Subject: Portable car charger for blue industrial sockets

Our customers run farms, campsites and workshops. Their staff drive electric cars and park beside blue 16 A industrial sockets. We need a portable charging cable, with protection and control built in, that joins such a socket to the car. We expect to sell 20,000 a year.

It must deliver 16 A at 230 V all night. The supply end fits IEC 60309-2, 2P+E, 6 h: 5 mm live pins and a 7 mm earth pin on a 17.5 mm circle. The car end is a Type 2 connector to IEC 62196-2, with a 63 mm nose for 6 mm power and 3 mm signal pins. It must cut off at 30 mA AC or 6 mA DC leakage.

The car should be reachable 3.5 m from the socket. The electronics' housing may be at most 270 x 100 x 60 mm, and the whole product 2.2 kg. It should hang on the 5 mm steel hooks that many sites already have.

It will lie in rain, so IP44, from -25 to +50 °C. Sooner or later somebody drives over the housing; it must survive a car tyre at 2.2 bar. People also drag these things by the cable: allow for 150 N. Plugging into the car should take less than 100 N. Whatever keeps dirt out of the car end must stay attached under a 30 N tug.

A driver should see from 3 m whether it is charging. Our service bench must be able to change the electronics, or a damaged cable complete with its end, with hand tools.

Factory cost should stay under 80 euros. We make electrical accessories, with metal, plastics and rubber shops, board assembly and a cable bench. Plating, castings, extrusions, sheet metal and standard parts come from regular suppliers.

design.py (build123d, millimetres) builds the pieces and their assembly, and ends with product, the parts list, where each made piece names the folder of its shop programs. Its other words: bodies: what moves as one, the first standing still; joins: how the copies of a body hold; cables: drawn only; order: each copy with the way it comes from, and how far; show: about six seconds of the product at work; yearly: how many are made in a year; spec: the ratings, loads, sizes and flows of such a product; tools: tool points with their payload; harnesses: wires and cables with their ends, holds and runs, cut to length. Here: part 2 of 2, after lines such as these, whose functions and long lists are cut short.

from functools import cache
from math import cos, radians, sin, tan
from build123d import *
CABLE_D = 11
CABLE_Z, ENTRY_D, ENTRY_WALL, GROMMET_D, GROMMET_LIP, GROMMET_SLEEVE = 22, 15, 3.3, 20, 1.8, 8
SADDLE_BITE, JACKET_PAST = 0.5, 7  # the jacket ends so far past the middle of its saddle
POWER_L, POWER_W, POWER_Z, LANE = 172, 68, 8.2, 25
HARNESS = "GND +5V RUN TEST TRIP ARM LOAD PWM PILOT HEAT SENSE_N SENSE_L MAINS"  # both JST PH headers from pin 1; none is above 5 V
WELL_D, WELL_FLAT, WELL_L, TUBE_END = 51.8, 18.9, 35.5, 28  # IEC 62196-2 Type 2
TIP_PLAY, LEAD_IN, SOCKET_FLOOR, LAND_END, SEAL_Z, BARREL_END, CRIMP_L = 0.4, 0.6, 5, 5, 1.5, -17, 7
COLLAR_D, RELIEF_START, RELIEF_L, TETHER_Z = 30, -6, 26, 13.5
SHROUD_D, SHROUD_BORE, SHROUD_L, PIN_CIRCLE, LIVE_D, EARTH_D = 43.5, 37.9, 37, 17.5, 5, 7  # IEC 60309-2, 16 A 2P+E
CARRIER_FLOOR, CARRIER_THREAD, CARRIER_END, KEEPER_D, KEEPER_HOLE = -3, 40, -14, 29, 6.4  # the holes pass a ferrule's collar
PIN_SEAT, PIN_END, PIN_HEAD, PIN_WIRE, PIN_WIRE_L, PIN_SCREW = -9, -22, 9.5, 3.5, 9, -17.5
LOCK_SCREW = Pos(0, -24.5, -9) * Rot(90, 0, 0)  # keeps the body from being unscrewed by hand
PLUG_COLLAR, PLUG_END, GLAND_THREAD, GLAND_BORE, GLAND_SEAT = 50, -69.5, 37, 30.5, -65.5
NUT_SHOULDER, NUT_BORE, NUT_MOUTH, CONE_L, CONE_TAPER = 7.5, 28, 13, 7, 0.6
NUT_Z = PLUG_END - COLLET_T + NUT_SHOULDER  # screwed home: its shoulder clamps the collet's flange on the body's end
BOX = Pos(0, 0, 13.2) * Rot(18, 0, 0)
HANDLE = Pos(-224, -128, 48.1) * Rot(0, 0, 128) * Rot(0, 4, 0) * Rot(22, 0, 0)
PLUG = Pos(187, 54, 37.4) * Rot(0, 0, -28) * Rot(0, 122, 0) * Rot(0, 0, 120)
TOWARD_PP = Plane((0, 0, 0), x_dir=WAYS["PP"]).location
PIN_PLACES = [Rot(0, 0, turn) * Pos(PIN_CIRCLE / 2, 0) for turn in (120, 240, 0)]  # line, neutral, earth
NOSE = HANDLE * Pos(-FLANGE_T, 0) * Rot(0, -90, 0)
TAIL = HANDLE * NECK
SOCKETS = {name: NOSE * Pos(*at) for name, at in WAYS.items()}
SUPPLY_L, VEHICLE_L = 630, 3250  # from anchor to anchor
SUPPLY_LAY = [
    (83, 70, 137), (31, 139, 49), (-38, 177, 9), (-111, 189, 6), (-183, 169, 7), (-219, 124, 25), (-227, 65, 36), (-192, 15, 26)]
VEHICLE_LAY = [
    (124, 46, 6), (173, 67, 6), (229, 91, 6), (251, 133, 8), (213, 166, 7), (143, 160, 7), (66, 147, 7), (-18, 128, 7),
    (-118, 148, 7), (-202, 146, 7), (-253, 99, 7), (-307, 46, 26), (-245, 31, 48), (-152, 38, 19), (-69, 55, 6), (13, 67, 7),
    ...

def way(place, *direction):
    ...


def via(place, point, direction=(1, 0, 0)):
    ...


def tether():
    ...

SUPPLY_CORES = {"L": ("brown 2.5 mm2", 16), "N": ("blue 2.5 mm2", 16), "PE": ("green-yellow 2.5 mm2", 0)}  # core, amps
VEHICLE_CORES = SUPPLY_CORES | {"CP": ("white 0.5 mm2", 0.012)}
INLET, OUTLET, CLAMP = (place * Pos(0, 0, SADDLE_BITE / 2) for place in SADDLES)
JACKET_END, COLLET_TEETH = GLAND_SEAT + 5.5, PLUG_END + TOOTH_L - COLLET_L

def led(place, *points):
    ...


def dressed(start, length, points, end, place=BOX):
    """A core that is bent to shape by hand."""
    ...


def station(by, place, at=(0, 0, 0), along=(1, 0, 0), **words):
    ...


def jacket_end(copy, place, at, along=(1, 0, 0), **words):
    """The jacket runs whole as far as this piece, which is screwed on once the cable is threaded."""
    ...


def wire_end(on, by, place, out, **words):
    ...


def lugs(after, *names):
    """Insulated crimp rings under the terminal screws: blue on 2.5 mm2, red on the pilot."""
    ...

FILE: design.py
def cable(kind, cores, **tails):
    """A jacket between two stripped ends; from each its cores go on to their terminals."""
    start, end = tails
    return {"cables": [{"kind": kind, "d": CABLE_D, "from": start, "to": end, "cores": [[net, net, net, *core] for net, core in cores.items()]}],
            "wires": [[net, f"{strip}.{net}", f"{name}.1", f"{core} flex 600 V", amps]
                      for strip, names in tails.items() for name, (net, (core, amps)) in zip(names, cores.items())]}


def supply_cable():
    """From ferrules in the plug's pins to the inlet terminals. Collet and saddle take the pull; behind each, earth lets go last."""
    pins, terminals = ("L_PIN", "N_PIN", "PE_PIN"), ("L_IN", "N_IN", "PE_IN")
    return {
        "name": "Supply cable", "after": "Keeper screw-1",
        "ends": {**{name: wire_end(copy, "ferrule", PLUG * place * Pos(0, 0, PIN_END), (0, 0, -1))
                    for name, copy, place in zip(pins, ("Live pin-1", "Live pin-2", "Earth pin-1"), PIN_PLACES)},
                 "plug": jacket_end("Plug body-1", PLUG, (0, 0, JACKET_END), (0, 0, -1)),
                 "inlet": jacket_end("Saddle-1", INLET, (JACKET_PAST, 0, 0), on="Base-1"), **lugs("Grommet-1", *terminals)},
        "holds": {"gland": station("Collet-1", PLUG, (0, 0, COLLET_TEETH), (0, 0, -1), after="Gland nut-1"),
                  "saddle": station("Saddle-1", INLET, after="Saddle screw-1")},
        "runs": [["L_PIN", 34.5, "plug"], ["N_PIN", 34.5, "plug"], dressed("PE_PIN", 45.5, [(PIN_CIRCLE / 2, 0, -34), (4, 12, -38), (-3, 11, -48), (0, 0, -55)], "plug", PLUG),
                 ["plug", JACKET_END - COLLET_TEETH, "gland", SUPPLY_L, *map(list, SUPPLY_LAY), "saddle", JACKET_PAST, "inlet"],
                 *[dressed("inlet", 40, [(-76.5, 0, CABLE_Z), (-76, side * LANE, 19)], name) for name, side in (("L_IN", 1), ("N_IN", -1))],
                 dressed("inlet", 112, [(-80, 0, CABLE_Z), (-60, 4, 31), (-38, 25, 30.5), (-15, 3, 30.5), (-1, 3, 19.5)], "PE_IN")],  # over the supply module
        **cable("3x2.5 H07BQ-F cable", SUPPLY_CORES, plug=pins, inlet=terminals)}


def vehicle_cable():
    """From the outlet terminals to the sockets, which are crimped on once the retainer is on the cores. Earth has a loop at both ends."""
    terminals, sockets = ("L_OUT", "N_OUT", "PE_OUT", "CP"), [f"{net}_SOCKET" for net in VEHICLE_CORES]
    return {
        "name": "Vehicle cable", "after": "@nose",
        "ends": {**lugs("Grommet-2", *terminals), "outlet": jacket_end("Saddle-2", OUTLET, (-JACKET_PAST, 0, 0), on="Base-1"),
                 "handle": jacket_end("Saddle-3", CLAMP, (-JACKET_PAST, 0, 0), (-1, 0, 0), on="Lower shell-1"),
                 **{f"{net}_SOCKET": wire_end("Nose-1", "crimp", SOCKETS[net] * Pos(0, 0, BARREL_END), (0, 0, -1), drawn=copy, fitted_in_place=True)
                    for net, copy in zip(VEHICLE_CORES, ("Power socket-1", "Power socket-2", "Earth socket-1", "Signal socket-1"))}},
        "holds": {"saddle": station("Saddle-2", OUTLET, after="Saddle screw-3"), "clamp": station("Saddle-3", CLAMP, along=(-1, 0, 0), after="Saddle screw-5")},
        "runs": [dressed("L_OUT", 73, [(44, 24, 20.5), (57, 2.5, 23), (77, 2.5, CABLE_Z)], "outlet"),  # through the current transformer and the leakage sensor
                 dressed("N_OUT", 72, [(39, -24, 21.5), (57, -2.5, 23), (77, -2.5, CABLE_Z)], "outlet"),  # through the leakage sensor
                 dressed("PE_OUT", 86, [(54.5, 3, 19.5), (55, 25, 15), (67, 31, 28), (79, 23, 27), (76.5, 0, CABLE_Z)], "outlet"),  # outside both, as the pilot is
                 ["CP", 49, *led(BOX, (66, -15, 18)), "outlet"],
                 ["outlet", JACKET_PAST, "saddle", VEHICLE_L, *led(OUTLET, (22, 0, 0)), *map(list, VEHICLE_LAY), *led(TAIL, (0, 0, RELIEF_L)), "clamp", JACKET_PAST, "handle"],
                 ["handle", 79, "L_SOCKET"], ["handle", 79, "N_SOCKET"], ["handle", 90, *led(HANDLE, (48, -14, 0)), "PE_SOCKET"], ["handle", 81, "CP_SOCKET"]],
        **cable("3x2.5+1x0.5 H07BZ5-F charging cable", VEHICLE_CORES, outlet=terminals, handle=sockets)}


def lid_harness():
    """Arches over the mains cores in a sleeve; it is plugged while the lid stands on its edge beside the base."""
    return {
        "name": "Lid harness", "after": "Tower seal-1",
        "ends": {"power": {"board": "Power board-1", "ref": "J8"}, "face": {"board": "Interface board-1", "ref": "J1"}},
        "runs": [{"via": ["power", 80, *led(BOX, (63, -20, 31), (57, -3, 32), (48, 7, 33)), "face"], "cover": "sleeve"}],
        "wires": [[net, f"power.{k}", f"face.{k}", "AWG26 red" if net == "+5V" else "AWG26 black", 0.1 if net in ("+5V", "GND") else 0.005]
                  for k, net in enumerate(HARNESS.split(), 1)]}


# ---------------------------------------------------------------- product
def each(name, last, first=1):
    return [f"{name}-{k}" for k in range(first, last + 1)]


def put(copies, place, *move):
    return {"put": copies, "from": way(place, *Vector(move).normalized()), "travel": Vector(move).length}


def thread(male, d, z0, z1):
    return {"male": male, "d": d, "pitch": 1.5, "from": [0, 0, z0], "to": [0, 0, z1]}


THREADS = {"Pin carrier": [thread(True, CARRIER_THREAD, CARRIER_FLOOR - 1, CARRIER_END)],
           "Plug body": [thread(False, CARRIER_THREAD, CARRIER_FLOOR - 1.2, CARRIER_END), thread(True, GLAND_THREAD, NUT_Z + 4, PLUG_END)],
           "Gland nut": [thread(False, GLAND_THREAD, 0, -NUT_SHOULDER)]}
BLACK, WHITE, BLUE, GREY = "#2b2b2d plastic", "#f3f3f1 plastic", "#1450a8 plastic", "#bfc0c0 plastic"
MADE = {
    "Base": ("PC-ABS V0", BLACK), "Lid": ("PC-ABS V0", BLACK), "Gasket": ("silicone", "grey rubber"), "Face panel": ("PC", "#38383a plastic"),
    "Light ring": ("PC", "#9a6cf0 plastic"), "Window": ("PC", "clear"), "Grommet": ("rubber EPDM", "black rubber"), "Saddle": ("PA6-GF30 V0", BLACK),
    "Power board": ("FR4", "green plastic"), "Interface board": ("FR4", "green plastic"), "Terminal": ("brass C260", "tin"),
    "Nose": ("PA6-GF30 V0", BLACK), **{f"{kind} socket": ("phosphor bronze", "silver") for kind in ("Power", "Earth", "Signal")},
    "Retainer": ("PA6-GF30 V0", BLACK), "Upper shell": ("PC-ABS V0", WHITE), "Lower shell": ("PC-ABS V0", WHITE),
    "Tail collar": ("PA6", GREY), "Bend relief": ("TPE", "black rubber"), "Cap": ("TPE", BLACK), "Tether ring": ("TPE", BLACK),
    "Pin carrier": ("PA6 V0", BLUE), "Live pin": ("brass C260", "nickel"), "Earth pin": ("brass C260", "nickel"), "Pin keeper": ("PA6 V0", BLACK),
    "Plug body": ("PA6 V0", BLUE), "Gland seal": ("rubber EPDM", "black rubber"), "Collet": ("PA6", GREY), "Gland nut": ("PA6", GREY)}

product = {
    "name": "Portable EV charger, CEE 16 A to Type 2",
    "yearly": 20000,
    "pieces": {
        **{name: {"folder": name.lower().replace(" ", "_"), "material": material, "finish": finish, **({"threads": THREADS[name]} if name in THREADS else {})}
           for name, (material, finish) in MADE.items()},
        **{name: {"bought": part} for name, part in {
            "Insert": "INSERT M3x6", "Case screw": "ISO7045 M3x10", "Terminal screw": "ISO7045 M4x6", "Pin screw": "ISO7045 M3x6",
            "Spring washer": "DIN137 M4", "Saddle screw": "TAPPING 3.5x13", "Board screw": "TAPPING 2.9x8", "Lid screw": "TAPPING 2.2x6.5",
            "Retainer screw": "TAPPING 2.9x9.5", "Shell screw": "TAPPING 2.9x9.5", "Keeper screw": "TAPPING 2.9x9.5", "Lock screw": "TAPPING 2.2x6.5",
            "Tower seal": "ORING 5x1.5", "Power seal": "ORING 7.5x1.5", "Signal seal": "ORING 4.5x1", "Nose seal": "ORING 48x1.5", "Plug seal": "ORING 40x1.5"}.items()},
        "Current transformer": {"bought": "ring current sensor 40 A 1000:1, bore 10, board mount", "finish": "black plastic", "grams": 8},
        "Leakage sensor": {"bought": "residual current sensor 30 mA AC, 6 mA DC, 5 V 0.1 W, board mount", "finish": "black plastic", "grams": 14},
        "Display": {"bought": "OLED display module 1.3 inch, I2C, 5 V 0.1 W", "finish": "black plastic", "grams": 6},
        "Touch pad": {"bought": "conductive foam pad 13 x 13 x 15, self-adhesive", "material": "foam", "finish": "grey foam", "grams": 0.3},
        "Coding resistor": {"bought": "resistor 680 ohm 0.5 W, sleeved", "finish": "blue plastic", "grams": 0.3}},
    "bodies": {"charger": []},  # box, plug and connector hang on their cables, and the cap goes on the nose by its limp tether; one body
    "joins": [
        *[[copy, "Lid-1", "press"] for copy in each("Insert", 6)],  # knurled and melted in
        *[[copy, "Lid-1", "glue"] for copy in ("Face panel-1", "Light ring-1", "Window-1")],
        *[[copy, "Power board-1", "solder"] for copy in (*each("Terminal", 7), "Current transformer-1", "Leakage sensor-1")],
        ["Display-1", "Interface board-1", "solder"],
        *[["Coding resistor-1", copy, "solder"] for copy in ("Earth socket-1", "Signal socket-2")],
        ["Touch pad-1", "Interface board-1", "glue"],
        ["Upper shell-1", "Lower shell-1", "glue"],  # sealant in the groove and on the screw bosses; the screws carry the load
        *[["Tail collar-1", copy, "snap"] for copy in ("Upper shell-1", "Lower shell-1")],
        *[[copy, "Pin carrier-1", "press"] for copy in (*each("Live pin", 2), "Earth pin-1")]],  # a light fit; heads and keeper take the force
    "cables": [tether()],  # a cord, no conductor
    "harnesses": [supply_cable(), vehicle_cable(), lid_harness()],
    "order": [  # what rings a cable is threaded on it before its ends are crimped; screws, plug body and gland nut turn as they go in
        {"put": ["Base-1"]},
        {"group": "power", "steps": [
            {"put": ["Power board-1"]},
            put([*each("Terminal", 7), "Current transformer-1", "Leakage sensor-1"], BOX, 0, 0, 20)]},
        put(["@power"], BOX, 0, 0, 50), put(each("Board screw", 5), BOX, 0, 0, 50),
        {"group": "connector", "steps": [
            {"put": ["Lower shell-1"]},
            {"group": "nose", "steps": [
                {"put": ["Nose-1"]},
                *[step for kind, k in (("Power", 1), ("Power", 2), ("Signal", 1)) for step in (
                    {"group": f"{kind} {k}", "steps": [{"put": [f"{kind} socket-{k}"]}, put([f"{kind} seal-{k}"], NOSE, 0, 0, 30)]}, put([f"@{kind} {k}"], NOSE, 0, 0, -50))],
                {"group": "coded pair", "steps": [  # soldered on the bench, after the earth core is crimped
                    {"put": ["Earth socket-1"]}, put(["Coding resistor-1"], NOSE * TOWARD_PP, 15, 0, 0), put(["Signal socket-2"], NOSE, 0, 0, 50),
                    put(["Power seal-3", "Signal seal-2"], NOSE, 0, 0, 30)]},
                put(["@coded pair"], NOSE, 0, 0, -50), put(["Nose seal-1"], NOSE, 0, 0, -30), put(["Retainer-1"], NOSE, 0, 0, -30),
                put(each("Retainer screw", 4), NOSE, 0, 0, -30)]},
            put(["@nose"], HANDLE, 0, 0, 50), put(["Bend relief-1", "Saddle-3"], HANDLE, 0, 0, 50), put(each("Saddle screw", 6, 5), HANDLE, 0, 0, 50),
            put(["Upper shell-1"], HANDLE, 0, 0, 50), put(each("Shell screw", 6), HANDLE, 0, 0, -50),
            put(["Tail collar-1"], TAIL, 0, 0, 40), put(["Tether ring-1"], TAIL, 0, 0, 30)]},
        {"put": ["@connector"], "from": [0, 0, 1], "travel": 100}, {"put": ["Cap-1"], "from": [0, 0, 1], "travel": 100},
        {"group": "plug", "steps": [
            {"put": ["Pin carrier-1"]}, put([*each("Live pin", 2), "Earth pin-1", "Plug seal-1"], PLUG, 0, 0, -70),
            put(["Pin keeper-1"], PLUG, 0, 0, -20), put(["Keeper screw-1"], PLUG, 0, 0, -20),
            *[put([f"Pin screw-{k}"], PLUG * place, 25, 0, 0) for k, place in enumerate(PIN_PLACES, 1)],
            *[put([copy], PLUG, 0, 0, -40) for copy in ("Plug body-1", "Gland seal-1", "Collet-1", "Gland nut-1")],
            put(["Lock screw-1"], PLUG * LOCK_SCREW, 0, 0, 15)]},
        {"put": ["@plug"], "from": [0, 0, 1], "travel": 100},  # both cables come to the box with their far ends finished
        put(["Grommet-1"], BOX, -30, 0, 0), put(["Grommet-2"], BOX, 30, 0, 0),
        put(each("Spring washer", 7), BOX, 0, 0, 40), put(each("Terminal screw", 7), BOX, 0, 0, 40),
        put(each("Saddle", 2), BOX, 0, 0, 40), put(each("Saddle screw", 4), BOX, 0, 0, 40), put(each("Tower seal", 6), BOX, 0, 0, 20),
        {"group": "lid", "steps": [
            {"put": ["Lid-1"]}, put([*each("Insert", 6), "Light ring-1", "Window-1", "Gasket-1"], BOX, 0, 0, -30), put(["Face panel-1"], BOX, 0, 0, 20),
            {"group": "interface", "steps": [{"put": ["Interface board-1"]}, put(["Display-1", "Touch pad-1"], BOX, 0, 0, 20)]},
            put(["@interface"], BOX, 0, 0, -30), put(each("Lid screw", 6), BOX, 0, 0, -30)]},
        put(["@lid"], BOX, 0, 0, 40), put(each("Case screw", 6), BOX, 0, 0, -50)],
    "show": [{"light": on, "seconds": seconds} for on, seconds in ((False, 1), (True, 1), (False, 0.5), (True, 1), (False, 0.5), (True, 2))],
    "spec": {"volts": 230, "amps": 16, "hz": 50, "ka": 1.5, "bil_kv": 4, "watts_lost": 5, "cooling": "AN", "ip": 44,  # behind the building's breaker; relays at holding voltage
             "mates": [["Nose-1", "type 2 female", *via(NOSE, (0, 0, TUBE_END), (0, 0, 1))[1:]],
                       ["Pin carrier-1", "CEE 16 3 plug", *via(PLUG, (0, 0, 0), (0, 0, 1))[1:]]],
             "swap": {"pull": way(NOSE, 0, 0, -1), "grip": "Upper shell-1", "live": False, "tools": False}},
}
